**Hand-over note: remote handling vehicle, after the site visit**

The customer is an integrator that equips laboratories for dangerous materials. He wants a tethered tracked vehicle with two arms, so that one hand can hold a vessel while the other opens or pours. He fits each one to a single customer's rooms. He takes five a year.

**Getting there**
- Pass a transfer hatch 700 mm wide and 1,400 mm high.
- Clear 25 mm thresholds, and cross ramps of 1 in 12 with the arms drawn in. Work is done on level floors.
- Cover 10 m in 90 s.
- Weigh no more than 100 kg.

**Work**
- 2 kg in each hand, on vessels up to 70 mm across.
- Pick up from the floor ahead of the vehicle, and serve a shelf at 1,300 mm.
- Reach 450 mm in over a bench 900 mm high, with the vehicle's front against it.
- Work to either side without moving the vehicle.
- Unscrew caps of many turns without letting go.

**Safety and upkeep**
- If power fails, nothing may drop or roll.
- Operators will push an arm into a wall; it must survive that.
- A damaged arm is exchanged on site.
- A stop on the vehicle halts all drives (ISO 13850).
- Indoors, 5 to 45 °C, damp, wiped down after use.

**Interface**
- The integrator supplies console and tether: 24 V DC, at most 10 A a circuit. The tether ends in a MIL-DTL-38999/26 plug, insert 25-4: 48 contacts of size 20 and 8 of size 16.

**Our side**
- We turn, mill, cut gears, fold sheet and weld in house. Regular suppliers do castings, forgings, mouldings, extrusions, pressings, printing, heat treatment and coatings.

The designer's answer:

## From floor to shelf through a low hatch

The hatch allows 1,400 mm of height, yet the hands must serve both the floor and a 1,300 mm shelf. I take links of 287 and 278.5 mm and 120 mm from wrist to grip, 686 mm in all. The shoulder then has to move, and a 450 mm lift carries it from 611 to 1,061 mm.

- Floor: with the grip 30 mm up, the straight arm reaches √(686² − 581²) = 364 mm forward, 228 mm ahead of the tracks.
- Shelf: upper arm 30° above level, forearm upright, hand level: 1,061 + 143 + 278 = 1,483 mm.

The worst load is 2 kg at full reach: 19.6 N × 0.686 m = 13.4 N m. With the links' estimated weight it is about 28 N m at each shoulder.

| Question | Chosen | Alternative | Why it loses |
|---|---|---|---|
| Height | telescoping post | fixed mast | the shelf needs the shoulder at 878 mm; the straight arm then ends 192 mm above the floor |
| Working sideways | turning column | turning on the tracks | their corners sweep 382 mm from the middle, 71 mm into a bench that touches the front |
| Stacking the links | each inboard of the last | each outboard | about 800 mm wide, against a 700 mm hatch |
| Arm motors | in the shoulder, with chains | at the joints | three motors at the wrist (0.91 kg) add 5 N m at the shoulder, and wires would cross the endless roll |
| Holding | worms | ten motor brakes | 20 more cores on top of 48; the plug has 56 contacts |

## What each axis needs and has

Greased worms are taken at 30% efficiency. The arm worms drive 30 teeth, the column's 60. Needs include estimated masses.

| Axis | Need | Available |
|---|---|---|
| Track | 187 N to skid-turn (0.7 × 863 N × 0.47 m / 4 / 0.38 m) | 25 N m / 0.0607 m = 412 N |
| Column | 11 N m if tilted 1 in 12 | 1.5 × 60 × 0.3 = 27 N m; rated 20 |
| Lift | about 470 N with guide friction | 600 N, for 0.6 to 0.8 N m; the motor gives 0.8 |
| Arm swing | 2.3 N m if tilted 1 in 12 | 3 × 86/14 = 18 N m; rated 12 |
| Pitch | 15 N m | 3 × 30 × 0.3 = 27 N m |
| Elbow | 12.5 N m | 2.2 × 30 × 0.3 = 20 N m; rated 17 |
| Wrist | 2.4 N m from the payload | 5 N m, limited by current |
| Roll | 2.2 N m, where the grip slips on a 70 mm cap | 3 N m |
| Grip | 20 N to hold 2 kg | 375 N × 9.25 / 56 mm = 62 N a finger |

Pitch needs less than 28 N m because the elbow's chain hands the elbow's torque to its own worm.

## Five shafts in one shoulder

Five upright motors drive worms in a grease-packed case. The wheels sit on five concentric shafts, steel and bronze in turn. The outermost carries the upper arm; the others drive chains inside stock tubes. Two nested pairs of mitre gears at the wrist turn the roll and the grip screw, so no wire crosses it.

A forced arm must give before it breaks. Every wheel but the grip's sits on a tolerance ring, which slips at 34 N m in pitch, 24 at the elbow and 7 at wrist and roll. The elbow's 05B chain then pulls 24 / 0.0205 = 1,170 N of 1,260 allowed. That leaves only 7%, so the ring's supplier must warrant a slip below 25.8 N m, or a weaker ring goes in. The smaller chains pull at most 7 / 0.0163 = 430 N of 640. Encoder rings sit on the hubs, so a slip loses no position. The price is coupled motions, which the console must add up.

## Column, lift and boom

With both arms stretched, about 130 N m bends the column. Two 32008 taper roller bearings carry it with load centres some 52 mm apart, so each sees 2.5 kN. A Tr12x3 screw lifts the post. Its lead angle of 5.2° locks only while friction stays above about 0.09, and grease can take it lower, so the lift motor has a spring-applied brake. With no friction at all the load would turn the screw with 470 N × 3 mm / 2π = 0.22 N m; the brake holds 0.8 N m. It adds 30 mm to the motor, where the spindle's cup alone would leave 20 mm, so a 46 mm pocket goes 20 mm deeper. It also takes two cores and two poles, which makes 14 on the terminal strip. The arm and column worms, at 4.8 to 5.0°, lock only above about 0.08, so their holding must be proved, with the grease warm; if they creep, they need a smaller lead angle. The post slides on PTFE at the top and an acetal foot below. The foot is 108.4 mm in a 109 mm bore, because acetal swells with damp and warmth.

Two 25 x 3 steel tubes, one above the other, form the boom. Even if each took half the moment in bending alone, 62 N m over 1,022 mm³ would give 61 MPa, against a yield of 235; the fatigue of their welds is still to be calculated.

## Tracks and hull

08B chain with lugs carries steel shoes with rubber pads. Two screws hold each shoe, so one can be changed on site. The rear axles slide 16 mm, more than one 12.7 mm pitch, so a worn track can lose one shoe with its two links. Each track motor has a spring-applied brake. Between the axles, a beam with four rollers presses on each track's lower run. The M12 nut on its post is no wider across its flats than the 18 mm hole under it, so a 24 mm washer lies between them.

## Processes for five a year

Only the yoke justifies a pattern, since a curved 32 mm cable way cannot be bored.

| Pieces | Material | Process | What it asks of the shape |
|---|---|---|---|
| Hull tub, end plates, cross-member | S235 | laser, brake, weld, then mill | dowels locate the cross-member; its face is cut after welding |
| Deck | aluminium 5052-H32 | laser, brake | two plain bends |
| Column | S235 | honed tube, turned | one straight bore |
| Yoke | aluminium A356 | sand casting | stock on milled faces, core open at three ends |
| Can | aluminium 3003-H14 | spinning | round, 1.5 mm, carries no arm load |
| Shoulder case, end blocks, wrist block | aluminium 6061-T6 | milling | pockets cut from one side |
| Link tubes | aluminium 6061-T6 | sawn stock, milled | seats only where the blocks enter |
| Socket, column spindle, housings | aluminium 6061-T6 | turning | bearing seats on one axis |
| Axles, worms, hubs, sprockets, swing gear | C45 | turning, milling, hobbing | straight bores, hexagons or keys |
| Column wheel, light worm wheels | phosphor bronze | hobbing | plain rims |
| Boom, clamp, post head | S235, plated | sawn, turned, milled, welded | bars enter bored holes |
| Hands, fingers, joint collars | stainless 303 | milling, turning | wiped clean, unpainted |
| Rollers, post foot, chain shoes | acetal | turning, milling | room to swell |
| Track shoes, pads | S355, natural rubber | laser; moulding | flat shoe with two threads |

Motors, bearings, chains, couplings, mitre gears, the heavy worm wheels, encoders, slip rings, lead screw and connectors are bought.

## Spending 56 contacts

The tracks use all eight size 16 contacts, two to a lead. Fourteen other motors take 28, the swing brakes 4, the lift's brake 2, the board's supply 2, the stop loop 2 and one shared encoder bus 2: 48 in all. The column cable hangs in a bight that pays out the lift. A slip ring in each shoulder passes the arm's swing.

## Building it and changing an arm

The hull is welded and machined first. Tracks and wiring follow, then socket, spindle and worm drive. The lift is stacked on the spindle and the column lowered over it; deck, boom and yoke come next. Arms are built on the bench. Each hangs on a bayonet that fits one way only, with two screws and one plug. Chains are closed and tensioned through a window in each tube. A can lifts off only with its arm taken down.

## Verdicts

| Target | Verdict |
|---|---|
| Hatch 700 x 1,400 mm | met: 586 wide with the arms pointing ahead, 1,262 high over the cable clip |
| Threshold 25 mm | clearance met: 31 mm under the lowest screw heads; climbing to be tested |
| Ramp 1 in 12 | pull met: 863 / 12 = 72 N of 2 × 412; stability to be worked out from the weighed pieces, then tested |
| 10 m in 90 s | met: 0.15 m/s, 67 s |
| 100 kg | met by estimate: budget 78 kg, but the pieces add up to about 88; to be weighed |
| 2 kg a hand, 70 mm vessels | met: torques above; 80 mm between the pads' middles |
| Floor and 1,300 mm shelf | met: 30 and 1,483 mm |
| 450 mm over the bench | met: √(686² − 111²) − 136 = 541 mm, with the grip 50 mm above it |
| Work to either side | ±90° met, with the hands kept within 450 mm of the tracks by the console; stability to be tested |
| Many-turn caps | turning met: endless roll; hold on tight caps open: the grip slips at about 2.2 N m on a 70 mm cap, and at less on a smaller one, so the customer must state his caps' torque |
| Holding without power | lift: brake holds 0.8 N m against 0.22; tracks: the ramp asks 2.2 N m an axle, to be checked against the brakes' data; all axes to be tested, the arm worms first |
| Forced arm | to be tested at the slip torques; a straight arm driven end-on slips none of its own rings, so that load must be calculated first |
| Arm exchange on site | to be tested |
| Stop | button opens the track relays and the console's contactor; performance level (at least c) to be worked out, then tested; the yellow ground behind the button isn't in the model yet |
| 5 to 45 °C, damp, wiping | open: axles and roller pins are bare C45 outside the hull and need a coating; then to be tested |
| Tether plug | met: 48 of 56 contacts |
| 10 A a circuit | met: a track's 120 W / 24 V × 1.5 at its peak = 7.5 A; the others have 3 A or less |
| One hand holds, the other opens or pours | not shown: clearance between the hands at one vessel to be drawn |

The weak spot is sideways stability. With the column fully aside and 2 kg in both stretched hands, I estimate a margin of 1.5 on level ground and tipping at a slope of about 5°. I carry no ballast against that. Stretched, the hands are 310 + 686 - 222 = 774 mm out beyond the tracks, so the console keeps them within 450 mm, the depth asked for over a bench. That takes 2 × 19.6 N × 0.324 m = 13 N m off a tipping moment that is below the column's 130 N m, so the margin rises to more than 1.6; weighed masses must confirm this, and a tilt test must prove the limit. If it fails, the hull needs ballast, for which about 12 kg are left. The console also halts the tracks while the column is turned more than 45°. The integrator supplies the console, so he gets both limits with the wiring plan.

design.py (build123d, millimetres) builds the pieces and their assembly, and ends with product, the parts list, where each made piece names the folder of its shop programs. Its other words: bodies: what moves as one, the first standing still; joins: how the copies of a body hold; joints: a tree, each at 0 in the pose drawn; stops: copies that meet at the end of a range; loops: pins that close a linkage; couples: gears, screws, belts and cables; rolls: how it runs on the floor; cables: drawn only; order: each copy with the way it comes from, and how far; show: about six seconds of the product at work; along: threaded on before the wire is fixed; yearly: how many are made in a year; spec: the ratings, loads, sizes and flows of such a product; drives: what moves each axis; tools: tool points with their payload. Part 1 of 5:

FILE: design.py
"""A tethered tracked vehicle with a turning, telescoping column and two chain-driven arms."""

import math
from collections import defaultdict
from contextlib import contextmanager
from functools import cache

from build123d import *


# ---------------------------------------------------------------- pose
LIFT_UP, LIFT_STROKE, ELBOW_BENT = 120, 450, 54
POSE = {  # pitch, elbow and wrist count forward from hanging; roll is the lean of the cup
    "left": dict(side=-1, swing=27, pitch=35, elbow=ELBOW_BENT, wrist=0, roll=52.5),
    "right": dict(side=1, swing=-5, pitch=18, elbow=ELBOW_BENT, wrist=22.5, roll=0),
}

# ---------------------------------------------------------------- standard parts
PITCH = {2: 0.4, 3: 0.5, 4: 0.7, 5: 0.8, 6: 1, 8: 1.25, 12: 1.75}  # ISO 261, coarse
CLEAR = {2: 2.4, 3: 3.4, 4: 4.5, 5: 5.5, 6: 6.6, 8: 9, 12: 13}  # ISO 273, medium
KEY_AF = {2: 1.5, 3: 2, 4: 2.5, 5: 3, 6: 4, 8: 5}
CAP_HEAD, BUTTON_HEAD = {2: 3.8, 3: 5.5, 4: 7, 5: 8.5, 6: 10, 8: 13}, {3: 5.7, 4: 7.6, 6: 10.5}
SPANNER = {5: 8, 6: 10, 8: 13, 12: 18}  # ISO 272
NUT = {5: (4.7, 6.2), 6: (5.2, 7), 8: (6.8, 9.2)}  # ISO 7040: height of the hexagon, and with the insert
PLAIN_NUT, THIN_NUT = 4.7, {6: 3, 8: 4, 12: 6}  # ISO 4032 M5, ISO 4035
DOWEL_D, DOWEL_L, TOE_PIN_L, TUBE_PIN_D, TUBE_PIN_L = 4, 10, 16, 3, 5  # ISO 2338, m6
SUNK = 2.24  # ISO 10642: head over thread
BEARING_608, BEARING_6800, BEARING_6004, BEARING_3805 = (8, 22, 7), (10, 19, 5), (20, 42, 12), (25, 37, 10)  # bore, outside, width; a 708 has the sizes of a 608
SHIM_BORE, SHIM_T = 16, 0.5  # DIN 988 16 x 22, behind the outer ring of a worm's bearing
WORM_SEAT = BEARING_608[2] + SHIM_T
TAPER_BORE, TAPER_OD, TAPER_T, TAPER_CUP = 40, 68, 19, 14.5  # 32008
THRUST_BEARING = (6, 12, 4.5)  # F6-12M
CIRCLIP_GROOVE, CIRCLIP_T, CIRCLIP_SLOT = {20: 19, 25: 23.9, 32: 30.3, 70: 67}, {20: 1.2, 25: 1.2, 32: 1.5, 70: 2.5}, {20: 1.3, 25: 1.3, 32: 1.6, 70: 2.65}  # DIN 471
KM4_D, KM4_H, KM_SLOT = 32, 6, (5, 2)  # DIN 981; slot: width, depth
MB4_RING, MB4_D, MB4_T, MB4_TAB, MB4_TAB_R = 26, 36, 1, 4, 8.5  # DIN 5406; the inner tab reaches in to that radius
SHAFT_FLAT = {5: 0.6, 6: 0.5, 8: 1}  # how deep the flat of a D shaft is
KEYS = {5: (3, 2.3), 6: (3.5, 2.8)}  # DIN 6885 by width: depth in the shaft, in the hub
CHAIN_04C = dict(pitch=6.35, roller=3.3, inside=3.1, over=6.4, pin=2.3, pin_l=7.9, plate=6, tooth=2.8)  # ISO 606 (ANSI 25); its press-fit connecting link is 8.4 wide
CHAIN_05B = dict(pitch=8, roller=5, inside=3, over=6.6, pin=2.3, pin_l=8.6, plate=7.1, tooth=2.8)  # ISO 606; its connecting link is 9.9 wide
CHAIN_06B = dict(pitch=9.525, roller=6.35, inside=5.7, over=10.8, pin=3.3, pin_l=13.5, plate=8.2, tooth=5.3)
CHAIN_08B = dict(pitch=12.7, roller=8.51, inside=7.75, over=14.5, pin=4.45, pin_l=17, plate=11.8, tooth=7.2)
RUN, SLIP, SNUG, TIGHT, EASE = 0.06, 0.04, 0.05, 0.03, 0.4  # running play, sliding play, play on a hexagon, press, lead-in chamfer
BONDED, EDGE_BREAK = 0.1, 0.4  # play on a hexagon that retaining compound fills; chamfer on a cut edge that a hand meets
CENTRE_D, REAM_RELIEF = 2.5, 0.6  # a centre hole's mouth; room under a reamed blind seat

# ---------------------------------------------------------------- hull
DECK_W, DECK_L, DECK_Z, DECK_EDGE, DECK_T = 450, 610, 180, 22, 4
HULL_W, HULL_Z, HULL_T, HULL_LIP = 310, 37, 3, 30
HULL_TOP, HULL_L, FLOOR_Z = DECK_Z - DECK_T, DECK_L - 2 * HULL_T, HULL_Z + HULL_T
DECK_SCREWS = [(x, y) for x in (-134, 134) for y in (-280, 0, 280)]
COLUMN_Y = 135
CROSS_Z, CROSS_T, CROSS_Y, SERVICE_D = 120, 10, (-66, 82), 88  # the cross-member, its edges from the column's axis, and the hole in the floor under it
CROSS_SKIM, CROSS_FACE, CROSS_GAP, CROSS_PIN_Y = 1, 244, 0.1, 55  # milled off after welding, over that width; its gap to each side; its four dowels
HATCH_D, HATCH_T, HATCH_PCD = 112, 2, 100
TETHER_AT, STOP_AT = (-60, 80), (70, 135)  # x, z on the rear plate
TETHER_D, STOP_D, ELBOW_D = 44, 22, 20  # their threads
TETHER_HOLE, TETHER_FLANGE, TETHER_BARREL, TETHER_FRONT = (44.7, 43.4), 59, 38, (8, 19)  # MIL-DTL-38999/24 shell 25: D-hole and its size over the flat; ends of thread and barrel
ELBOW_HOLE = (20.5, 19.5)  # a D-hole too
ELBOW_AT, ELBOW_RISE, ELBOW_REACH = (0, 275), 26, 27
BOARD_L, BOARD_W, BOARD_T, BOARD_Y, BOARD_RISE = 120, 76, 1.6, -245, 8  # on the floor
BOARD_PLUGS = (34, 28)  # of the two tracks: from the middle, and to the rear and front
ENCODER_PLUGS = {"trunk": (0, 18), "column": (-9, 29), "lift": (9, 29)}  # from the board's middle, to the right and to the front
BOARD_HOLES = [(x, y) for x in (-55, 55) for y in (-33, 33)]
STRIP_X, STRIP_Y, STRIP_POLES, STRIP_HOLES = -105, 10, 14, (-40, 40)

# ---------------------------------------------------------------- running gear
TRACK_X, TRACK_W, TRACK_TEETH, TRACK_SPAN = 190, 65, 30, 37  # span in pitches
LUG_H, LUG_W, LUG_HOLES, LUG_HOLE = 8.9, 36.4, 25.4, 4.3  # ISO 606 K1 attachment of 08B
SHOE_L, SHOE_T, PAD_L, PAD_T = 24, 3, 20, 3
SHOE_SCREW, SHOE_SCREW_L, PAD_POCKET = 4, 5, 1  # the pad has a pocket over each screw's end
WHEELBASE = TRACK_SPAN * CHAIN_08B["pitch"]
TRACK_R = CHAIN_08B["pitch"] / 2 / math.sin(math.pi / TRACK_TEETH)
AXLE_Z = TRACK_R + LUG_H + SHOE_T + PAD_T + 0.3
AXLE_D, AXLE_SHOULDER, AXLE_KEY, KEY_L = 20, 25, 6, 18
HOUSING_D, HOUSING_L, HOUSING_PCD, HOUSING_FLAT, AXLE_HOLE = 64, 50, 53, 31, 26
TAKE_UP, STUD_L, STUD_SUNK, GEARBOX_SLOT = (-3, 13), 60, 11, 3  # the rear axles slide more than a pitch, so a worn track can lose a shoe
HUB_D, HUB_L, HUB_STEP_D, HUB_STEP_H, HUB_CAP_D, HUB_CAP_T = 52, 26, 68, 3, 40, 6
HUB_Z = TRACK_X - HULL_W / 2 - CHAIN_08B["tooth"] / 2  # from the hull's side to the sprocket
DRIVE_X, DRIVE_TEETH, DRIVE_LINKS, DRIVE_HUB_L = 92, (19, 15), 38, 25
GEARBOX_X, GEARBOX_FOOT, GEARBOX_SHAFT, GEARBOX_KEY, TRACK_PLUG_X = 38, 42, 15, 5, 70
GEARBOX_FEET = [(x, z) for x in (-27, 27) for z in (-20, 20)]
ROLLER_D, ROLLER_W, ROLLER_SPAN, ROLLER_PIN = 56, 12, 84, 10
ROLLER_Z = AXLE_Z - TRACK_R - LUG_H + ROLLER_D / 2
BEAM_W, BEAM_H = 37, 22
BRACKET_W, BRACKET_Z, BRACKET_H, BRACKET_T, BRACKET_BOLTS = 62, 66, 42, 7, 44
BOGIE_POST, BOGIE_SHOULDER, BOGIE_THREAD_L = 18, 23, (20.5, 10.5)  # threads: into the beam, and over the bracket
WASHER_M12 = (24, 13, 2.5)  # ISO 7089: outside, bore, thickness; the nut alone would sink into the post's hole
BOGIE_SPACER_PLAY = 0.12  # between the bracket's lugs

# ---------------------------------------------------------------- column
COLUMN_D, COLUMN_BORE, COLUMN_FOOT, COLUMN_TOP = 115, 109, 154, 1125
SOCKET_D, SOCKET_FLANGE, SOCKET_T, SOCKET_PCD = 82, 118, 8, 101
TAPER_LOW, TAPER_HIGH = 89, 111  # the backs of the two cups
SLEW_MODULE, SLEW_TEETH, SLEW_WORM_D, SLEW_Z, SLEW_FACE, SLEW_SEAT = 2, 60, 24, 143, 14, 70
SLEW_CENTRES = (SLEW_MODULE * SLEW_TEETH + SLEW_WORM_D) / 2
SLEW_ANGLE, SLEW_JOURNAL, SLEW_MOTOR_X, PEDESTAL_T, MOTOR_PEDESTAL_T, PEDESTAL_W, PEDESTAL_TOP, PEDESTAL_BOLTS = -75, 36, 78, 10, 9, 40, 15, 31
TOE_L, TOE_H, TOE_PINS = 14, 8, 20  # the toe behind each worm pedestal, and the distance of its dowels
READER_POST_L = 15  # the column's read head hangs under the socket
SPINDLE_TOP, SPINDLE_CUP, COLUMN_SCREW_Z, COLUMN_CLIP_Z = 190, 76, 165, 1000
BRAKE_POCKET_D, BRAKE_POCKET_Z = 46, 140  # under the spindle's cup, for the brake of the lift's motor
RING_D, RING_H, RING_PCD, FELT_D, FELT_T = 145, 8, 134, 123, 4
RING_GAP, RING_FLOAT, RING_SUNK = 1, 0.6, 4  # round the column; round each screw and its head; the depth of the heads
POST_D, POST_BORE, POST_SEAT, HEAD_H, HEAD_BORE, HEAD_SPIGOT = 85, 77, 77.4, 115, 69, 45
POST_TOP = COLUMN_TOP + LIFT_UP + 5
COLLAR_LIP, COLLAR_H, LINER_H, LINER_T, GUIDE_KEY, KEYWAY_DEPTH = 5, 35, 25, 1.5, (8, 7, 28), 2  # key: width, height, length
COLLAR_TOP_SCREW = (0, -49)
LIFT_ROD_R, LIFT_PLATE_D, LIFT_PLATE_T, LIFT_SCREW_D, LIFT_LEAD, LIFT_SCREW_L, LIFT_THREAD_L = 46, 106, 10, 12, 3, 500, 9
LIFT_BOSS_D, LIFT_BOSS_H, RETAINER_PCD, LIFT_RING_D, LIFT_RING_T, BEARING_LIP_D = 40, 23, 31, 12, 2, 18
LIFT_NUT_D, LIFT_NUT_L, LIFT_NUT_FLANGE, LIFT_NUT_T, LIFT_NUT_PCD = 22, 30, 44, 5, 33
LIFT_ROD_L, LIFT_ROD_TOP, FOOT_T, FOOT_SPIGOT = 200, 382, 14, 18  # the foot comes down on the rods
FOOT_PLAY = 0.6  # room for the acetal foot to swell with warmth and damp in the steel column
FOOT_Z = LIFT_ROD_TOP + LIFT_UP
POST_L = POST_TOP - FOOT_Z - FOOT_T

# ---------------------------------------------------------------- boom and yoke
BOOM_REACH, BOOM_SLOPE, BOOM_ROOT, BAR_D, BAR_WALL, BAR_PITCH = 310, 16, 47, 25, 3, 31
BAR_START, BAR_SHORT = 25, 34  # from the post's axis and from the clamp's, along the boom
BAR_L = BOOM_REACH / math.cos(math.radians(BOOM_SLOPE)) - BAR_START - BAR_SHORT
CLAMP_Z = POST_TOP + BOOM_ROOT - BOOM_REACH * math.tan(math.radians(BOOM_SLOPE))
CLAMP_H, CLAMP_R, CLAMP_BACK, CLAMP_LUG, CLAMP_SCREWS, CLAMP_SLIT = 84, 28, 44, 33, 48, 2
CAP_SCREW_X = 10
CATCH_Z, CATCH_D = -30, 8.2  # from the clamp's middle to the screw behind it, and its hole in the post
YOKE_Y, YOKE_Z, YOKE_HALF = COLUMN_Y - BOOM_REACH, 1027, 178
PIPE_D, FITTING_D, YOKE_CORE, YOKE_BEND, YOKE_DROP, FITTING_FROM, TEE_HALF = 45, 51, 32, 30, 45, 134, 42
TEE_D, TEE_TOP, TEE_FLOOR, YOKE_POST_L, YOKE_POST_BORE, YOKE_PIN, YOKE_PIN_L, YOKE_PIN_Z = 58, 45, 23, 250, 37, 8, 55, 34
YOKE_SOCKET, YOKE_SOCKET_L, YOKE_SPIGOT_L, YOKE_SCREW_Z = 38, 24.5, 20, -35
BAYONET_Z, BAYONET_AT, BAYONET_TURN, BAYONET_W, BAYONET_DEPTH = -34, 135, 25, 5, 4.8  # a pin in each elbow, and its slot in the arm's spigot
ARM_PLUG_SCREWS, ARM_PLUG_T, ARM_PLUG_OUTLET, LOOM_D = [(0, -11), (0, 11)], 2.4, 10, 4.5  # Micro-D 21 (MIL-DTL-83513) between yoke and arm
ARM_PLUG_FLANGE, ARM_PLUG_BODY, ARM_PLUG_POCKET = (7.8, 27.6), (6.9, 17.8, 5), (10, 18.2, 5.5)  # its flange, its rear body
PLUG_AT, PLUG_LEAN, PLUG_BOSS, PLUG_RISE, PLUG_THREAD = (-168, 0, -6), 22, 30, 42, 20
CABLE_D, TETHER_CABLE_D, CLIP_OFF, CLIP_T = 14, 18, 15, 2
TETHER_RUN = [(-170, 470, (-1, -0.3)), (-268, 320, (-0.15, -1)), (-330, 170, (-0.8, -0.7)), (-480, 120, (-1, 0)), (-605, 155, (-1, 0.5)), (-705, 240, (-0.5, 1)),
              (-720, 350, (0.15, 1)), (-650, 490, (1, 1.1)), (-520, 590, (1, 0.6)), (135, 875, (1, 0.2)), (560, 920, (1, 0.1))]  # on the floor: x, y, heading

# ---------------------------------------------------------------- shoulder: heights from the pitch axis, x outward
SHOULDER_Z = 731
CASE_X, CASE_W, CASE_Z, CASE_CORNER, CASE_ROUND, DRAIN_X = (-60, 58), 94, (-28, 59), 15, 10, -10
CAVITY_X, CAVITY_W, CAVITY_R, LEDGE_Z, MOUTH_X, MOUTH_W = (-51, 41), 62, 12, -16, (-52, 43), 88  # the mouth takes the worm plate
TROUGHS, TROUGH_R = [(CAVITY_X[0], 28, -22), (-1.5, 38, -25)], 8.5  # under the light and the heavy wheels: start, width, floor
CASE_SCREWS, CASE_DOWELS = [(50, -29), (50, 29), (-56, -18), (-56, 18)], [(50, 12), (-56, -8)]
CAN_D, CAN_T, CAN_Z, CAN_ROUND, CAN_HOLE = 140, 1.5, (62, 230), 8, 46
BASE_T, BASE_RIM, BASE_WELL, BASE_LEAD_D, BAND_W, BAND_T = 7, 14, 133, 10, 10, 0.7
BASE_TOP = CASE_Z[1] + BASE_T
WORM_TEETH, WHEEL_HUB_D, STACK_END = 30, 31, 40  # the stack of wheels ends on the trunnion's shoulder
STACK_WASHERS, STACK_WASHER_T, STACK_PLAY = {20: 35, 16: 29, 12: 26, 8: 21, 6: 19}, 1, 0.05  # AS thrust washers, one behind each wheel: outside by bore
HEAVY_WORM = dict(name="Heavy worm", module=1.5, d=17, half=12.5, face=13, bearing=708)
LIGHT_WORM = dict(name="Arm worm", module=1.25, d=15, half=11, face=10, bearing=608)
STAGES = {25: (HEAVY_WORM, 29), 20: (HEAVY_WORM, 10.5), 16: (LIGHT_WORM, -6), 12: (LIGHT_WORM, -23), 8: (LIGHT_WORM, -39)}  # by shaft: the set and its x
WORMS = [(x, (size["module"] * WORM_TEETH + size["d"]) / 2 * (-1) ** k) for k, (size, x) in enumerate(STAGES.values())]
SLIP_RINGS, SLIP_WAVE = {25: (32, 7), 20: (25, 8), 12: (16, 6), 8: (16, 6)}, 0.75  # the tolerance ring in each wheel but the grip's: outside and width
SWING_RING, SLEW_RING = (32, 4), (SLEW_SEAT, 8)  # those in the swing gear and in the column's wheel
SCALE_D, SCALE_BORE, SCALE_W, READER_D, READER_EAR, READER_TOP, ENCODER_LEAD_D = 38, 34, 4, 6, (9, 3), 6.5, 2  # ring encoders; ear: reach and thickness
FLAT_READER_R, FLAT_READER_EAR, FLAT_READER_NOSE = 37.5, (9, 24, 2.5), (9, 2.5)  # the flat read head: its screws, its ear, its nose's width and rise
WORM_PLATE_Z, WORM_PLATE_T, PLATE_SCREWS = 25.5, 10, [(11, 37), (-23, 37), (31, -37), (-42, -37)]
COUPLING_D, COUPLING_L, COUPLING_GRIP, COUPLING_GAP = 20, 22, 10, 9.5  # gap: from the motor's face
MOTOR_32 = dict(d=32, length=100, boss=16, shaft=6, pcd=26, screw=3)
MOTOR_SHORT = {**MOTOR_32, "length": 88}
MOTOR_42 = dict(d=42, length=150, boss=25, shaft=8, pcd=35, screw=3)  # 30 of it is the brake
MOTOR_SHAFT_L, MOTOR_FLANGE, MOTOR_EARS = 19, (30, 48), [(0, -20), (0, 20)]
ROD_R, ROD_START, ROD_L, FRAME_T, SWING_PLATE_T = 52, -5, 180, 4, 8
SPACER_D, SPACER_BORE, SPACER_LONG, PILLAR_D, SPACER_SHORT, PILOT_D, PILOT_L = 9, 5.4, 110, 11, 31, 8, 2  # the short ones have a pilot at each end
MOTOR_Z, FRAME_Z = BASE_TOP + FRAME_T, BASE_TOP + SPACER_LONG
FRAME_TOP = FRAME_Z + SWING_PLATE_T
TOP_Z = FRAME_TOP + SPACER_SHORT
TOP_NUT_Z, TOP_D, TOP_BOSS_Z, FRAME_D, FRAME_WELL = CAN_Z[1] - CAN_T - PLAIN_NUT, 134, 209, 134, (38, 6)
FRAME_WINDOW_D, FRAME_WINDOW_R, FRAME_WINDOWS = 32, 44, (40, 130, 235)
SWING_READER_ANGLE, SWING_LEAD_R, SWING_BUSH_OUT = 190, 54, 1  # the swing's read head, and the bush for its lead
SWING_TEETH, SWING_MODULE, SWING_SHIFT, SWING_ANGLE, SWING_Z, SWING_FACE = (86, 14), 1, 0.3, -30, 191, 9  # the pinion's teeth are shifted out, the gear's in
PINION_NECK, PINION_PLAY, PINION_PILOT, PINION_MOUTH = 11.8, 0.2, 4.8, (6.5, 2.5)  # the mouth clears the round of the motor's shaft
SWING_CENTRES = SWING_MODULE * sum(SWING_TEETH) / 2
NECK_D, NECK_BORE, NECK_THREAD, NECK_END = 43, 15.6, 20, 178.5
SWING_HUB_Z = NECK_END + 1 + KM4_H + MB4_T
CAPSULE_D, CAPSULE_L, ROTOR_D, ROTOR_AF, ROTOR_L, ROTOR_SLOT = 15.5, 40, 9, 8, 5, 24  # the slip ring in the neck

# ---------------------------------------------------------------- links: z along the joint's axis, x along the link
HEX = {25: 23, 20: 18, 16: 14, 12: 10.5, 8: 7}  # across flats at the end of each concentric shaft
SHAFTS = (25, 20, 16, 12, 8)
WALL, GAP, COVER_T, TUBE_T, TONGUE_L, BLOCK_R = 7, 8, 6, 2, 20, 2
TUBE_SEAT, TUBE_SEAT_R, TONGUE_CLEAR = 0.3, 2.5, 3  # seats milled in a tube's narrow walls: depth and cutter; from a tongue to the broad walls
TUBE_PIN_X, TUBE_SCREW_X = 6, 14  # from a tube's end
ELBOW_RUN = dict(name="Elbow chain", chain=CHAIN_05B, teeth=16, links=88, lane=10.2, play=0.2, hub=26, jack=20)  # each chain has a lane wider than its connecting link; play: between its sprocket and the next; jack: its set screw
UPPER_RUN = dict(name="Upper arm chain", chain=CHAIN_04C, teeth=21, links=112, lane=8.6, play=0.2, hub=26, jack=25)
FORE_RUN = dict(name="Forearm chain", chain=CHAIN_04C, teeth=16, links=104, lane=8.6, play=0.4, hub=24, jack=20)
UPPER = dict(length=287, inside=36, deep=60, block=66, half=35, room=50, window=77, runs=(ELBOW_RUN, UPPER_RUN, UPPER_RUN, UPPER_RUN))  # stock tube 60 x 40 x 2
FORE = dict(length=278.5, inside=26, deep=50, block=56, half=30, room=40, window=72, runs=(FORE_RUN, FORE_RUN, FORE_RUN))  # stock tube 50 x 30 x 2; the length is its chains'
UPPER_L, FORE_L = UPPER["length"], FORE["length"]
CLIP_LAND = 1.2  # the first sprocket in a link is that much shorter toward the joint, which leaves at least 2 of shaft beyond the circlip
WINDOW_L, WINDOW_R, TENSIONER_T, TENSIONER_SCREWS = 40, 3, 12, 26  # in the back of each tube
GUIDE_L, GUIDE_W, GUIDE_H, GUIDE_R, GUIDE_FLOOR, JACK_HOLE = 30, 8, 7, 60, 3, 4.2  # the shoe on each chain, and the hole for its set screw
UPPER_FACE = CASE_X[1] + GAP  # the faces that look at the joints, from the can's axis
FORE_FACE = UPPER_FACE - GAP
FORE_END_FACE = FORE_FACE - 2 * WALL - FORE["inside"]
COLLAR_D, COLLAR_T, COLLAR_SEAT, COLLAR_LIP_D, COLLAR_PCD = 54, 6.5, 5, 34, 45
FLANGE_D, FLANGE_T, FLANGE_SUNK, FLANGE_PCD, FLANGE_SHOULDER = 38, 4.5, 3.5, 32, 28
SEAT_Z = FLANGE_SUNK + GAP - COLLAR_SEAT  # from a trunnion's back to its bearing
BUSH_BORE, BUSH_D, BUSH_L, CASE_BUSH_SUNK, CASE_JOURNAL_L = 6, 10, 4, 3, 9.5
WRIST_HALF, WRIST_L, WRIST_ROOM, WRIST_COVER_T = 27, 26, (19, 20), 4
ROLL_AXIS = FORE_END_FACE - GAP - WRIST_HALF
MITRE_LARGE = dict(module=1.25, teeth=24, face=5.5, back=17.5, hub=22)
MITRE_SMALL = dict(module=1, teeth=16, face=3.5, back=11, hub=11)
MITRE_PIN, MITRE_PIN_END, MITRE_HEX = 5, 6.5, 12  # the D end under a small gear; from the apex to that end, and to the hexagon under a large one
MITRE_WASHERS = {12: (24, WRIST_HALF - WALL - MITRE_LARGE["back"]), 8: (14, MITRE_HEX - MITRE_SMALL["back"])}  # behind the driving gears: outside, thickness

# ---------------------------------------------------------------- hand: z from the wrist's pitch axis
HAND_D, HAND_Z, HAND_SLOT_Z, FINGER_T, GRIP_Z = 46, (WRIST_L + GAP, 71), 50, 10, 120
PIVOT_Y, PIVOT_Z, PIVOT_D, PIVOT_L, FINGER_BOSS = 17, 64, 4, 24, 5.5
TAIL_R, TAIL_LEAN, TAIL_D, FINGER_SHUT, FINGER_OPEN = 9.3, 6, 6, 20, 9.5  # degrees from the grip on the cup
TAIL_Y, TAIL_Z = PIVOT_Y - TAIL_R * math.cos(math.radians(TAIL_LEAN)), PIVOT_Z + TAIL_R * math.sin(math.radians(TAIL_LEAN))
GRIP_NUT_W, GRIP_NUT_L, GRIP_NOTCH_Y, GRIP_SCREW, THRUST_D, THRUST_T, PAD_STRIP = 19, 12, 4.4, 6, 11, 2.5, 1.5
CUP_RIM, CUP_BASE, CUP_H, CUP_HELD, CUP_T = 66, 52, 72, 27, 1  # held: from the rim to the fingers' middle
CUP_R = CUP_RIM / 2 - (CUP_RIM - CUP_BASE) / 2 * (CUP_HELD - FINGER_T / 2) / CUP_H


# ================================================================ features that many pieces share
FLIP = Rot(180, 0, 0)
UP = (Align.CENTER, Align.CENTER, Align.MIN)
DOWN = (Align.CENTER, Align.CENTER, Align.MAX)


def polar(radius, angle):
    return radius * math.cos(math.radians(angle)), radius * math.sin(math.radians(angle))


def circle_of(count, pcd, start=45):
    return [polar(pcd / 2, start + 360 * k / count) for k in range(count)]


def level(z, up=1):
    """The face at height z that looks up or down; x stays x."""
    return Pos(0, 0, z) if up > 0 else Pos(0, 0, z) * FLIP


def radial(radius, z, *angles):
    """Faces that look outward from the z axis."""
    return [Rot(0, 0, a) * Pos(radius, 0, z) * Rot(0, 90, 0) for a in angles]


def spots(face, points):
    """Places on a face; on one that looks down, points keep their x and y."""
    down = Plane(face).z_dir.Z < -0.999
    return [face * Pos(x, -y if down else y) for x, y in points]


def stepped(start, steps, ease, way):
    """Corners (radius, z) of a row of (diameter, end) steps, with the edges that stand out chamfered; way: 1 outside, -1 in a bore."""
    points, ends = [], [start, *(z for _, z in steps)]
    for k, (d, _) in enumerate(steps):
        for other, z, into in ((k - 1, ends[k], 1), (k + 1, ends[k + 1], -1)):
            rise = way * (d - steps[other][0]) / 2 if 0 <= other < len(steps) else 9
            c = min(ease, rise) if d and rise > 0.2 else 0
            points += [(d / 2 - way * c, z), (d / 2, z + into * c)][::into] if c else [(d / 2, z)]
    return [p for p, q in zip(points, [None, *points]) if q is None or math.dist(p, q) > 1e-6]


def half_section(start, outside, inside=0, ease=EASE):
    """Half the section of a turned piece, for revolving about z. outside, inside: (diameter, end) steps from start upward, or one bore."""
    inside = inside if isinstance(inside, list) else [(inside, outside[-1][1])]
    corners = stepped(start, outside, ease, 1) + stepped(start, inside, ease, -1)[::-1]
    return Face(Wire.make_polygon([(r, 0, z) for r, z in corners]))


def drill(places, d, depth):
    with Locations(*places):
        Cylinder(d / 2, depth, align=DOWN, mode=Mode.SUBTRACT)


def tap(places, d, depth, blind=True):
    """A thread at its major diameter; under a blind one the tap drill goes on."""
    drill(places, d, depth)
    if blind:
        drill(places, d - PITCH[d], depth + 2 * PITCH[d])


def countersink(places, d, depth, deeper=0.0):
    drill(places, CLEAR[d], depth)
    with Locations(*places):
        Cone(d / 2, SUNK * d / 2 + deeper, (SUNK - 1) * d / 2 + deeper, align=DOWN, mode=Mode.SUBTRACT)


def counterbore(places, d, depth, head):
    drill(places, CLEAR[d], depth)
    drill(places, CAP_HEAD[d] + 1, head)


def seat(places, d, depth):
    """A bore with a lead-in."""
    drill(places, d, depth)
    with Locations(*places):
        Cone(d / 2, d / 2 + EASE, EASE, align=DOWN, mode=Mode.SUBTRACT)


def pilot_seat(places):
    """Takes the pilot of a short spacer."""
    seat(places, PILOT_D, PILOT_L + 0.5)


def centre_hole(face):
    with Locations(face):
        Cone(0, CENTRE_D / 2, CENTRE_D / 2 * math.sqrt(3), align=DOWN, mode=Mode.SUBTRACT)


def hexagon(af, z):
    return Face(Wire.make_polygon([(*polar(af / math.sqrt(3), 60 * k), z) for k in range(6)]))


def hex_end(d, z0, z1, play=SNUG):
    """Six flats on a shaft of that size, which carry its torque."""
    around = Face(Wire.make_circle(d, Plane.XY.offset(z0)), [hexagon(HEX[d] - play, z0).outer_wire()])
    extrude(around, amount=z1 - z0, dir=(0, 0, 1), mode=Mode.SUBTRACT)


def hex_bore(af, z0, z1):
    extrude(hexagon(af, z0), amount=z1 - z0, dir=(0, 0, 1), mode=Mode.SUBTRACT)


def flat(d, z0, z1, play=0.0):
    """The flat of a D shaft, on +x."""
    with Locations((d - SHAFT_FLAT[d] - play, 0, z0)):
        Box(d, d, z1 - z0, align=UP, mode=Mode.SUBTRACT)


def d_bore(d, z0, z1, play=0.0):
    """The hole for a D shaft, with its flat on +x."""
    with BuildSketch(Plane.XY.offset(z0), mode=Mode.PRIVATE) as hole:
        add(d_outline(d + play, d + play - SHAFT_FLAT[d]))
    extrude(hole.sketch, amount=z1 - z0, mode=Mode.SUBTRACT)


def d_outline(d, over_flat):
    """A circle with a flat on +x."""
    with BuildSketch(mode=Mode.PRIVATE) as outline:
        Circle(d / 2)
        with Locations((over_flat, 0)):
            Rectangle(d, d, mode=Mode.SUBTRACT)
    return outline.sketch


def keyseat(d, width, z):
    """DIN 6885 A seat on +x, centred at z."""
    with BuildSketch(Plane((d / 2 - KEYS[width][0], 0, z), x_dir=(0, 0, 1), z_dir=(1, 0, 0)), mode=Mode.PRIVATE) as slot:
        SlotOverall(KEY_L + 0.2, width)
    extrude(slot.sketch, amount=width, mode=Mode.SUBTRACT)


def keyway(d, width, z0, z1):
    with Locations((0, 0, z0)):
        Box(d / 2 + KEYS[width][1], width, z1 - z0, align=(Align.MIN, Align.CENTER, Align.MIN), mode=Mode.SUBTRACT)


def half_tooth(module, teeth, radius, backlash, shift=0.0):
    """Half the angle that a 20 degree involute tooth takes at that radius."""
    pitch, pressure = module * teeth / 2, math.radians(20)
    at = math.acos(min(pitch * math.cos(pressure) / radius, 1))
    thickness = module * (math.pi / 2 + 2 * shift * math.tan(pressure)) - backlash
    return math.degrees(thickness / (2 * pitch) + math.tan(pressure) - pressure - math.tan(at) + at)


def gear_outline(module, teeth, z, turn=0.0, backlash=0.08, addendum=1.0, shift=0.0):
    """Involute teeth, the first of them on +x."""
    pitch = module * teeth / 2
    root, tip = pitch + (shift - 1.25) * module, pitch + (shift + addendum) * module
    base = max(pitch * math.cos(math.radians(20)), root)
    radii = (base, (2 * base + tip) / 3, tip)
    edges = []
    for k in range(teeth):
        def at(radius, way, step=0):
            return (*polar(radius, turn + 360 * (k + step) / teeth + way * half_tooth(module, teeth, radius, backlash, shift)), z)
        edges += [Edge.make_three_point_arc(*(at(r, way) for r in radii)) for way in (-1, 1)]
        edges += [Edge.make_three_point_arc(at(tip, -1), at(tip, 0), at(tip, 1)), Edge.make_three_point_arc(at(root, 1), at(root, 0, 0.5), at(root, -1, 1))]
        edges += [Edge.make_line(at(root, way), at(base, way)) for way in (-1, 1) if base > root]
    return Face(Wire(edges))


def worm_wheel_teeth(module, teeth, worm_d, face, addendum=1.0):
    """Right-hand teeth that lean by the worm's lead angle, about z = 0."""
    twist = math.degrees(face / (worm_d * teeth))
    loft([gear_outline(module, teeth, way * face / 2, way * twist, addendum=addendum) for way in (-1, 1)], ruled=True)


def worm_thread(module, d, half):
    """Cuts a single right-hand thread between -half and half; its groove passes +x at z = 0."""
    lead, flank = math.pi * module, math.tan(math.radians(20))
    corners = [(d / 2 + rise, 0, way * (lead / 4 + 0.04 + rise * flank)) for rise, way in ((-1.25 * module, -1), (1.2 * module, -1), (1.2 * module, 1), (-1.25 * module, 1))]
    turn = Solid.sweep(Face(Wire.make_polygon(corners)), Wire([Edge.make_helix(lead, lead, d / 2)]), is_frenet=True)
    count = math.ceil(half / lead + 0.5)
    for k in range(-count, count):
        add(Pos(0, 0, k * lead) * turn, mode=Mode.SUBTRACT)


def pitch_radius(chain, teeth):
    return chain["pitch"] / 2 / math.sin(math.pi / teeth)


def tip_radius(chain, teeth):
    return round(pitch_radius(chain, teeth) + 0.3 * chain["roller"], 1)


def sprocket_outline(chain, teeth, z):
    """Roller seats with straight flanks, the first seat on +x."""
    pitch, tip, bed = pitch_radius(chain, teeth), tip_radius(chain, teeth), 0.505 * chain["roller"] + 0.05
    wrap = math.radians(62 - 90 / teeth)
    x, y = pitch - bed * math.cos(wrap), bed * math.sin(wrap)
    along = x * math.sin(wrap) + y * math.cos(wrap)
    flank = math.sqrt(along**2 + tip**2 - x**2 - y**2) - along
    end = (x + flank * math.sin(wrap), y + flank * math.cos(wrap))
    edges = []
    for k in range(teeth):
        def at(u, v, step=0):
            return Vector(u, v, z).rotate(Axis.Z, 360 * (k + step) / teeth)
        edges += [Edge.make_line(at(end[0], -end[1]), at(x, -y)), Edge.make_three_point_arc(at(x, -y), at(pitch - bed, 0), at(x, y)),
                  Edge.make_line(at(x, y), at(*end)), Edge.make_three_point_arc(at(*end), at(tip, 0, 0.5), at(end[0], -end[1], 1))]
    return Face(Wire(edges))


def chain_centres(chain, teeth, links):
    """The distance between two sprockets that a chain of so many links gives."""
    step, centres = pitch_radius(chain, teeth[0]) - pitch_radius(chain, teeth[1]), links * chain["pitch"] / 2
    for _ in range(8):
        lean = math.asin(step / centres)
        centres = (links - sum(teeth) / 2 - (teeth[0] - teeth[1]) * lean / math.pi) * chain["pitch"] / 2 / math.cos(lean)
    return centres


def chain_pins(chain, teeth, links):
    """The pins, clockwise from the top of the first sprocket; the second one lies on +x."""
    (r1, r2), centres = (pitch_radius(chain, n) for n in teeth), chain_centres(chain, teeth, links)
    lean = math.degrees(math.asin((r1 - r2) / centres))
    run, wrap = centres * math.cos(math.radians(lean)) / chain["pitch"], teeth[1] * (0.5 - lean / 180)
    pins = []
    for s in range(links):
        if s < run:
            pins.append(Vector(polar(r1, 90 - lean)) + Vector(polar(s * chain["pitch"], -lean)))
        elif s < run + wrap:
            pins.append(Vector(centres, 0) + Vector(polar(r2, 90 - lean - (s - run) * 360 / teeth[1])))
        elif s < 2 * run + wrap:
            pins.append(Vector(centres, 0) + Vector(polar(r2, lean - 90)) - Vector(polar((s - run - wrap) * chain["pitch"], lean)))
        else:
            pins.append(Vector(polar(r1, lean - 90 - (s - 2 * run - wrap) * 360 / teeth[0])))
    return pins


def arm_chain_line(link, run, height, out=0.0):
    """From under the far sprocket, on +x, round it, under the shoe whose face is at that height, and round the near one: each edge with the pitches in it."""
    chain, far = run["chain"], Vector(link["length"], 0)
    r, shoe, centre = pitch_radius(chain, run["teeth"]) + out, GUIDE_R + chain["plate"] / 2 - out, Vector(link["window"], height + GUIDE_R)
    near_dip, far_dip = (math.degrees(math.asin((r + shoe) / math.hypot(x, centre.Y)) - math.atan2(centre.Y, x)) for x in (centre.X, far.X - centre.X))
    arcs = [Edge.make_three_point_arc(*(at + polar(radius, angle) for angle in (start, (start + end) / 2, end)))
            for at, radius, start, end in ((far, r, -90, 90 + far_dip), (centre, shoe, far_dip - 90, -near_dip - 90), (Vector(), r, 90 - near_dip, 270))]
    edges = [edge for arc, following in zip(arcs, arcs[1:] + arcs[:1]) for edge in (arc, Edge.make_line(arc @ 1, following @ 0))]
    return [(edge, edge.length / (2 * math.pi * r / run["teeth"] if k in (0, 4) else chain["pitch"])) for k, edge in enumerate(edges)]


def shoe_height(link, run):
    """Where the shoe's face stands when it has taken up the slack of a new chain."""
    low, high = -10, 15
    for _ in range(16):
        middle = (low + high) / 2
        low, high = (middle, high) if sum(pitches for _, pitches in arm_chain_line(link, run, middle)) > run["links"] else (low, middle)
    return round(low, 2)


def arm_chain_pins(link, run, far_seat):
    """The pins, if the far sprocket has a seat at that angle."""
    pins, along = [], (far_seat + 90) * run["teeth"] / 360 % 1
    for edge, pitches in arm_chain_line(link, run, shoe_height(link, run)):
        while along < pitches:
            pins.append(edge @ (along / pitches))
            along += 1
        along -= pitches
    return pins[:run["links"]]


def near_seat(link, run, far_seat):
    """The angle of a seat of the near sprocket."""
    pin = min(arm_chain_pins(link, run, far_seat), key=lambda p: p.X)
    return math.degrees(math.atan2(-pin.Y, -pin.X)) + 180


RUNS = {run["name"]: run for run in (ELBOW_RUN, UPPER_RUN, FORE_RUN)}
RELAY_SEAT = near_seat(FORE, FORE_RUN, 0)
FAR_SEATS = {ELBOW_RUN["name"]: -ELBOW_BENT, UPPER_RUN["name"]: RELAY_SEAT - ELBOW_BENT, FORE_RUN["name"]: 0}
TRACK_PINS = chain_pins(CHAIN_08B, (TRACK_TEETH, TRACK_TEETH), 2 * TRACK_SPAN + TRACK_TEETH)
TRACK_LINKS = [Pos((p + q) / 2) * Rot(0, 0, math.degrees(math.atan2(q.Y - p.Y, q.X - p.X))) for p, q in zip(TRACK_PINS, TRACK_PINS[1:] + TRACK_PINS[:1])]
DRIVE_CENTRES = chain_centres(CHAIN_06B, DRIVE_TEETH, DRIVE_LINKS)
DRIVE_RISE = math.degrees(math.asin((FLOOR_Z + GEARBOX_FOOT - AXLE_Z) / DRIVE_CENTRES))
GEARBOX_Y = polar(DRIVE_CENTRES, DRIVE_RISE)[0] - WHEELBASE / 2


# ================================================================ bought parts
def hex_socket(d, top, depth):
    hex_bore(KEY_AF[d], top - depth, top)


@cache
def make_countersunk_screw(d, length):
    with BuildPart() as screw:
        Cylinder(d / 2, length, align=DOWN)
        Cone(d / 2, SUNK * d / 2, (SUNK - 1) * d / 2, align=DOWN)
        hex_socket(d, 0, 0.44 * d)
    return screw.part


@cache
def make_cap_screw(d, length):
    with BuildPart() as screw:
        revolve(half_section(-length, [(d, 0), (CAP_HEAD[d], d)], ease=0.08 * d), Axis.Z)
        hex_socket(d, d, 0.55 * d)
    return screw.part


@cache
def make_button_screw(d, length):
    with BuildPart() as screw:
        with BuildSketch(Plane.XZ):
            with BuildLine():
                Polyline((0.4 * d, 0.55 * d), (0, 0.55 * d), (0, -length), (d / 2, -length), (d / 2, 0), (BUTTON_HEAD[d] / 2, 0), (BUTTON_HEAD[d] / 2, 0.08 * d))
                RadiusArc((BUTTON_HEAD[d] / 2, 0.08 * d), (0.4 * d, 0.55 * d), -1.1 * d)
            make_face()
        revolve(axis=Axis.Z)
        hex_socket(d, 0.55 * d, 0.35 * d)
    return screw.part


@cache
def make_hexagon_bolt(d, length):
    with BuildPart() as bolt:
        extrude(hexagon(SPANNER[d], 0), amount={5: 3.5, 8: 5.3}[d], dir=(0, 0, 1))
        Cylinder(d / 2, length, align=DOWN)
    return bolt.part


@cache
def make_set_screw(d, length):
    with BuildPart() as screw:
        revolve(half_section(-length, [(d, 0)]), Axis.Z)
        hex_bore(d / 2, -2, 0)
    return screw.part


@cache
def make_panel_nut(d, af, height):
    with BuildPart() as nut:
        extrude(hexagon(af, 0), amount=height, dir=(0, 0, 1))
        revolve(half_section(0, [(1.16 * af, height)], ease=min(0.08 * af, height / 4)), Axis.Z, mode=Mode.INTERSECT)
        drill([level(height)], d, height)
    return nut.part


@cache
def make_nut(d):
    """With a nylon insert."""
    body, height = NUT[d]
    with BuildPart() as nut:
        add(make_panel_nut(d, SPANNER[d], body))
        revolve(half_section(body, [(0.94 * SPANNER[d], height)], d, ease=0.3), Axis.Z)
    return nut.part


@cache
def make_locknut(d, outside, height):
    with BuildPart() as nut:
        revolve(half_section(0, [(outside, height)], d), Axis.Z)
        with PolarLocations(outside / 2, 4):
            Box(2 * KM_SLOT[1], KM_SLOT[0], height, align=UP, mode=Mode.SUBTRACT)
    return nut.part


@cache
def make_tab_washer():
    """The nut's side is +z. The inner tab lies on +x, and the outer tab on -x is bent into a slot of the nut."""
    bent = KM4_D / 2 - KM_SLOT[1] + 0.2
    with BuildPart() as washer:
        with BuildSketch():
            Circle(MB4_RING / 2)
            with Locations(*[Rot(0, 0, 180 + 360 * k / 11) for k in range(1, 11)]):
                Rectangle(MB4_D / 2, MB4_TAB, align=(Align.MIN, Align.CENTER))
            Rectangle(bent + MB4_T, MB4_TAB, align=(Align.MAX, Align.CENTER))
            Circle(NECK_THREAD / 2 + 0.05, mode=Mode.SUBTRACT)
            with Locations((MB4_TAB_R, 0)):
                Rectangle(3, MB4_TAB, align=(Align.MIN, Align.CENTER))
        extrude(amount=MB4_T)
        with Locations((-bent, 0, 0)):
            Box(MB4_T, MB4_TAB, MB4_D / 2 - bent, align=(Align.MAX, Align.CENTER, Align.MIN))
    return washer.part


@cache
def make_ring(outside, bore, height):
    """A bush, a washer or a felt ring."""
    with BuildPart() as ring:
        revolve(half_section(0, [(outside, height)], bore, ease=min(0.3, height / 6)), Axis.Z)
    return ring.part


@cache
def make_spring_pin(d, length):
    """As it sits in its hole."""
    with BuildPart() as pin:
        revolve(half_section(0, [(d, length)], d - 3, ease=0.25), Axis.Z)
        Box(d, 0.12 * d, length, align=(Align.MIN, Align.CENTER, Align.MIN), mode=Mode.SUBTRACT)
    return pin.part


@cache
def make_split_ring(outside, bore, height, gap):
    """A tolerance ring, as the envelope of its waves, or a strip laid round a bore; it is open on +x."""
    with BuildPart() as ring:
        revolve(half_section(0, [(outside, height)], bore, ease=0), Axis.Z)
        Box(outside, gap, height, align=(Align.MIN, Align.CENTER, Align.MIN), mode=Mode.SUBTRACT)
    return ring.part


@cache
def make_tolerance_ring(d, width):
    """Its waves are squeezed between the hub's groove and the wheel's bore."""
    return make_split_ring(d + TIGHT, d - 2 * SLIP_WAVE - TIGHT, width, 1.5)


@cache
def make_thrust_washer(d):
    outside, thickness = MITRE_WASHERS[d]
    return make_ring(outside, d, thickness)


@cache
def make_stack_washer(d):
    return make_ring(STACK_WASHERS[d], d + SLIP, STACK_WASHER_T)


@cache
def make_shim():
    return make_ring(BEARING_608[1] - 0.1, SHIM_BORE, SHIM_T)


@cache
def make_rod(d, length):
    with BuildPart() as rod:
        revolve(half_section(-length, [(d, 0)]), Axis.Z)
    return rod.part


@cache
def make_dowel(d, length):
    with BuildPart() as pin:
        revolve(half_section(0, [(d, length)], ease=d / 10), Axis.Z)
    return pin.part


@cache
def make_standoff(d, af, length, stud):
    with BuildPart() as standoff:
        extrude(hexagon(af, 0), amount=length, dir=(0, 0, 1))
        Cylinder(d / 2, stud, align=DOWN)
        drill([level(length)], d, min(10, length - 2))
    return standoff.part


@cache
def make_circlip(d):
    """Band and eyes grow with its thickness."""
    inner, t = CIRCLIP_GROOVE[d] / 2, CIRCLIP_T[d]
    with BuildPart() as clip:
        with BuildSketch():
            with Locations((0, t / 2)):
                Circle(inner + 1.9 * t)
            with Locations((0, -inner - 1)):
                Rectangle(10 * t, 6.5 * t)
            Circle(inner + 3.5 * t, mode=Mode.INTERSECT)
            Circle(inner, mode=Mode.SUBTRACT)
            with Locations((0, -inner)):
                Rectangle(3.5 * t, 10 * t, mode=Mode.SUBTRACT)
            with Locations(*[(way * 3.4 * t, -inner - 1.3 * t) for way in (-1, 1)]):
                Circle(0.8 * t, mode=Mode.SUBTRACT)
        extrude(amount=t)
    return clip.part


@cache
def make_e_clip():
    with BuildPart() as clip:
        with BuildSketch():
            Circle(8)
            Circle(4, mode=Mode.SUBTRACT)
            Polygon((0, -3.25), (3, -3.25), (9, -5), (9, 5), (3, 3.25), (0, 3.25), align=None, mode=Mode.SUBTRACT)
        extrude(amount=1)
    return clip.part


@cache
def make_key(width):
    with BuildPart() as key:
        with BuildSketch():
            SlotOverall(KEY_L, width)
        extrude(amount=width)
    return key.part


@cache
def make_bearing_ring(size, inner):
    bore, outside, width = size
    split = bore + 0.32 * (outside - bore)
    with BuildPart() as ring:
        revolve(half_section(0, [(split if inner else outside, width)], bore if inner else split + 0.6, ease=0.3), Axis.Z)
    return ring.part


@cache
def make_taper_ring(inner):
    """The cup's back lies on z = 0; the cone is drawn with the envelope of its rollers."""
    with BuildPart() as ring:
        with BuildSketch(Plane.XZ) as section:
            if inner:
                Polygon((TAPER_BORE / 2, 0), (24, 0), (28.4, 1.2), (31.6, 14), (26, 16), (26, TAPER_T), (TAPER_BORE / 2, TAPER_T), align=None)
            else:
                Polygon((28.15, 0), (TAPER_OD / 2, 0), (TAPER_OD / 2, TAPER_CUP), (31.78, TAPER_CUP), align=None)
            chamfer(section.vertices().group_by(Axis.X)[0 if inner else -1], 0.5)
        revolve(axis=Axis.Z)
    return ring.part


@cache
def make_thrust_ring(shaft):
    """The shaft's washer lies on z = 0, and is drawn with the ball cage."""
    bore, outside, height = THRUST_BEARING
    with BuildPart() as ring:
        revolve(half_section(0, [(outside - 0.2, height - 1.5)], bore, 0.2) if shaft else half_section(height - 1.5, [(outside, height)], bore + 0.2, 0.2), Axis.Z)
    return ring.part


def motor_screws(motor):
    return circle_of(4, motor["pcd"])


@cache
def make_gearmotor(size):
    """Planetary gearhead and motor, with the socket in its back; the face lies on z = 0."""
    motor = {"short": MOTOR_SHORT, 32: MOTOR_32, 42: MOTOR_42}[size]
    d, end = motor["d"], -motor["length"]
    with BuildPart() as case:
        revolve(half_section(end, [(d - 4, end + 12), (d - 0.6, -0.4 * motor["length"]), (d, 0), (motor["boss"] - 0.1, 2)]), Axis.Z)
        drill([level(2)], motor["shaft"] + 0.2, 10)
        drill(spots(level(0), motor_screws(motor)), motor["screw"], 8)
        with Locations((0, 0, end)):
            Box(13, 5, 4, align=UP, mode=Mode.SUBTRACT)
    return case.part


@cache
def make_gearmotor_shaft(d):
    with BuildPart() as shaft:
        revolve(half_section(-8, [(d, MOTOR_SHAFT_L)]), Axis.Z)
        flat(d, 5, MOTOR_SHAFT_L)
    return shaft.part


@cache
def make_coupling():
    """Oldham coupling between two D shafts: the 6 mm one enters at z = 0, the 8 mm one from above."""
    with BuildPart() as coupling:
        revolve(half_section(0, [(COUPLING_D, 8), (COUPLING_D - 1, COUPLING_L - 8), (COUPLING_D, COUPLING_L)]), Axis.Z)
        for d, z, mouth in ((MOTOR_32["shaft"], 0, level(0, -1)), (BEARING_608[0], COUPLING_L - COUPLING_GRIP, level(COUPLING_L))):
            d_bore(d, z, z + COUPLING_GRIP, SLIP)
            with Locations(mouth):
                Cone(d / 2 - 1, d / 2 + EASE, 1 + EASE, align=DOWN, mode=Mode.SUBTRACT)
    return coupling.part

@cache
def make_heavy_wheel(shaft):
    """Stock wheel, hobbed to the worm's curve; its flanks are drawn straight across the throat"""
    module, d, face = (HEAVY_WORM[key] for key in ("module", "d", "face"))
    outside, worm_at = module * (WORM_TEETH / 2 + 1.3), (module * WORM_TEETH + d) / 2
    with BuildPart() as wheel:
        worm_wheel_teeth(module, WORM_TEETH, d, face, 1.4)
        with BuildSketch(Plane.XZ):
            half = [(SLIP_RINGS[shaft][0] / 2, face / 2), (outside - 2, face / 2), (outside, face / 2 - 2)]
            Polygon(*[(r, -z) for r, z in half], *half[::-1], align=None)
            with Locations((worm_at, 0)):
                Circle(d / 2 - module, mode=Mode.SUBTRACT)
        revolve(axis=Axis.Z, mode=Mode.INTERSECT)
    return wheel.part


@cache
def make_encoder_head():
    """Its ear lies on z = 0; the nose reaches down between the wheels to 0.5 over the ring."""
    reach, thickness = READER_EAR
    with BuildPart() as head:
        with BuildSketch():
            SlotCenterPoint((0, reach / 2), (0, 0), READER_D + 2)
            with Locations((0, reach)):
                Circle(CLEAR[3] / 2, mode=Mode.SUBTRACT)
        extrude(amount=thickness)
        Cylinder(READER_D / 2 + 1, READER_TOP, align=UP)
        Cylinder(READER_D / 2 - 0.05, WORM_PLATE_T, align=DOWN)
        Box(3, 5, WORM_PLATE_Z + WORM_PLATE_T - SCALE_D / 2 - 0.5, align=DOWN)
    return head.part


FLAT_READER_SCREWS = [polar(FLAT_READER_R, way * 12) for way in (-1, 1)]
FLAT_READER_LEAD = (FLAT_READER_SCREWS[0][0] - FLAT_READER_EAR[0] / 2 + 1, 0, FLAT_READER_NOSE[1] + SCALE_W / 2)


@cache
def make_flat_encoder_head():
    """It lies on z = 0, on +x of its ring's axis; the nose ends 0.5 from the ring, and the lead leaves its back."""
    (length, width, thickness), (nose, rise) = FLAT_READER_EAR, FLAT_READER_NOSE
    start, end = SCALE_D / 2 + 0.5, FLAT_READER_SCREWS[0][0] - length / 2
    with BuildPart() as head:
        with BuildSketch():
            with Locations((end + length / 2, 0)):
                RectangleRounded(length, width, 2)
            with Locations(*FLAT_READER_SCREWS):
                Circle(CLEAR[3] / 2, mode=Mode.SUBTRACT)
        extrude(amount=thickness)
        with BuildSketch(Plane.XZ):
            Polygon((start + 2, 0), (end + 1, 0), (end + 1, rise + SCALE_W), (start, rise + SCALE_W), (start, rise), align=None)
        extrude(amount=nose / 2, both=True)
        drill([Pos(FLAT_READER_LEAD) * Rot(0, 90, 0)], ENCODER_LEAD_D + 0.2, 2)
    return head.part


@cache
def make_slip_ring_stator():
    with BuildPart() as stator:
        revolve(half_section(0, [(CAPSULE_D, CAPSULE_L)], [(ROTOR_D + 0.2, 5), (0, CAPSULE_L)]), Axis.Z)
    return stator.part


@cache
def make_slip_ring_rotor():
    with BuildPart() as rotor:
        revolve(half_section(-ROTOR_L, [(ROTOR_D, 5)]), Axis.Z)
        Box(ROTOR_D, ROTOR_AF, 2 * ROTOR_L, mode=Mode.INTERSECT)
    return rotor.part


@cache
def make_track_gearmotor():
    """Worm box, motor and brake; the output turns about z, the motor lies along x, the foot is at -y."""
    with BuildPart() as case:
        with Locations((0, -GEARBOX_FOOT, 0)):
            Box(80, 92, 56, align=(Align.CENTER, Align.MIN, Align.CENTER))
        fillet(case.edges().filter_by(Axis.Z).group_by(Axis.Y)[-1], 12)
        barrel = Pos(0, 28, 0) * Rot(0, 90, 0) * half_section(38, [(44, 52), (70, 165), (62, 193)], ease=2)
        revolve(barrel, Axis((0, 28, 0), (1, 0, 0)))
        drill([level(28)], GEARBOX_SHAFT + 0.2, 56)
        drill([Pos(x, -GEARBOX_FOOT, z) * Rot(90, 0, 0) for x, z in GEARBOX_FEET], 6, 14)
        with Locations((TRACK_PLUG_X, 28 + 35, 0)):
            Box(10, 16, 20, mode=Mode.SUBTRACT)
    return case.part


@cache
def make_track_gearmotor_shaft():
    end = DRIVE_X - GEARBOX_X + CHAIN_06B["tooth"] / 2
    with BuildPart() as shaft:
        revolve(half_section(-28, [(GEARBOX_SHAFT, end)]), Axis.Z)
        keyseat(GEARBOX_SHAFT, GEARBOX_KEY, end - DRIVE_HUB_L / 2)
    return shaft.part


@cache
def make_drive_sprocket(teeth, bore, key, hub):
    """Stock sprocket with keyway and set screw; the teeth are centred on z = 0, the hub points down."""
    top = CHAIN_06B["tooth"] / 2
    with BuildPart() as sprocket:
        extrude(sprocket_outline(CHAIN_06B, teeth, -top), amount=2 * top, dir=(0, 0, 1))
        revolve(half_section(top - DRIVE_HUB_L, [(hub, 0)]), Axis.Z)
        drill([level(top)], bore, DRIVE_HUB_L)
        keyway(bore, key, top - DRIVE_HUB_L, top)
        drill(radial(hub / 2, -15, 0), 5, hub / 2)
    return sprocket.part


def roller_chain(chain, teeth, links):
    """A closed loop about z = 0, with the plates of each side as one band"""
    (r1, r2), centres = (pitch_radius(chain, n) for n in teeth), chain_centres(chain, teeth, links)
    lean = math.degrees(math.asin((r1 - r2) / centres))
    with BuildPart() as loop:
        with BuildSketch(Plane.XY.offset(chain["inside"] / 2), Plane.XY.offset(-chain["over"] / 2)):
            for way, mode in ((1, Mode.ADD), (-1, Mode.SUBTRACT)):
                a, b = r1 + way * chain["plate"] / 2, r2 + way * chain["plate"] / 2
                near = [polar(a, s * (90 - lean)) for s in (1, -1)]
                far = [Vector(centres, 0) + Vector(polar(b, s * (90 - lean))) for s in (1, -1)]
                with BuildLine():
                    ThreePointArc(near[0], (-a, 0), near[1])
                    Line(near[1], far[1])
                    ThreePointArc(far[1], (centres + b, 0), far[0])
                    Line(far[0], near[0])
                make_face(mode=mode)
        extrude(amount=(chain["over"] - chain["inside"]) / 2)
        with Locations(*chain_pins(chain, teeth, links)):
            Cylinder(chain["roller"] / 2, chain["pin_l"])
    return loop.part


@cache
def make_drive_chain():
    return roller_chain(CHAIN_06B, DRIVE_TEETH, DRIVE_LINKS)


@cache
def make_arm_chain(name):
    """As its shoe bends it, with the plates of each side as one band"""
    link, run = next((link, run) for link in (UPPER, FORE) for run in link["runs"] if run["name"] == name)
    chain, height = run["chain"], shoe_height(link, run)
    outer, inner = (Face(Wire([edge for edge, _ in arm_chain_line(link, run, height, way * chain["plate"] / 2)])) for way in (1, -1))
    with BuildPart() as loop:
        with BuildSketch(Plane.XY.offset(chain["inside"] / 2), Plane.XY.offset(-chain["over"] / 2)):
            add(outer)
            add(inner, mode=Mode.SUBTRACT)
        extrude(amount=(chain["over"] - chain["inside"]) / 2)
        with Locations(*arm_chain_pins(link, run, FAR_SEATS[name])):
            Cylinder(chain["roller"] / 2, chain["pin_l"])
    return loop.part


@cache
def make_track_chain():
    """08B-1 with a bent, pierced lug on each side of every outer link."""
    chain, links = CHAIN_08B, []
    plate = (chain["over"] - chain["inside"]) / 4
    for outer in (0, 1):
        inside = chain["inside"] / 2 + outer * plate
        with BuildPart() as link:
            with BuildSketch(Plane.XY.offset(inside), Plane.XY.offset(-inside - plate)):
                SlotCenterToCenter(chain["pitch"], chain["plate"])
                if outer:
                    Rectangle(11, LUG_H, align=(Align.CENTER, Align.MIN))
            extrude(amount=plate)
            with Locations((-chain["pitch"] / 2, 0), (chain["pitch"] / 2, 0)):
                Cylinder(chain["pin" if outer else "roller"] / 2, chain["pin_l"] if outer else 2 * inside)
            if outer:
                with Locations(*[(0, LUG_H - plate / 2, way * (LUG_W / 4 + inside / 2)) for way in (-1, 1)]):
                    Box(11, plate, LUG_W / 2 - inside)
                drill([Pos(0, LUG_H, way * LUG_HOLES / 2) * Rot(-90, 0, 0) for way in (-1, 1)], LUG_HOLE, plate)
        links.append(link.part)
    with BuildPart() as loop:
        add([at * links[k % 2] for k, at in enumerate(TRACK_LINKS)])
    return loop.part


@cache
def make_mitre_gear(large):
    """Stock straight mitre gear with its bore made to order; the pitch cone's apex is the origin, the first tooth lies on +x."""
    gear = MITRE_LARGE if large else MITRE_SMALL
    module, teeth = gear["module"], gear["teeth"]
    cone, lean = module * teeth / math.sqrt(2), math.sqrt(0.5)  # cone distance, which is also the back cone's radius
    toe = 1 - gear["face"] / cone
    root = ((cone - 1.25 * module) * lean, (cone + 1.25 * module) * lean)
    flank = [(h, (cone + h) * math.radians(half_tooth(module, teeth / lean, cone + h, 0.12))) for h in (-1.4 * module, -0.5 * module, 0.2 * module, 0.95 * module)]
    heel = [Vector((cone + h) * lean, way * w, (cone - h) * lean) for way in (1, -1) for h, w in flank[::way]]
    tooth = Solid.make_loft([Wire.make_polygon([p * f for p in heel]) for f in (0.995, toe + 0.005)], ruled=True)
    with BuildPart() as mitre:
        with BuildSketch(Plane.XZ):
            hub = gear["hub"] / 2
            Polygon((0, toe * root[1] + 0.5), (toe * root[0] - 0.5, toe * root[1] + 0.5), (toe * root[0], toe * root[1]), root, (hub, min(sum(root) - hub, gear["back"] - 0.3)), (hub, gear["back"]), (0, gear["back"]), align=None)
        revolve(axis=Axis.Z)
        with PolarLocations(0, teeth):
            add(tooth)
        if large:
            hex_bore(HEX[12], 0, gear["back"])
        else:
            d_bore(MITRE_PIN, 0, gear["back"])
    return mitre.part


WORM_END = COUPLING_GAP + COUPLING_L - COUPLING_GRIP + 0.3  # from the motor's face to the end of the shaft that it drives
LIFT_SCREW_END = FRAME_T + SPACER_SHORT + LIFT_BOSS_H + LIFT_RING_T - WORM_END
LIFT_JOURNAL = 2 * (BEARING_608[2] + LIFT_RING_T)
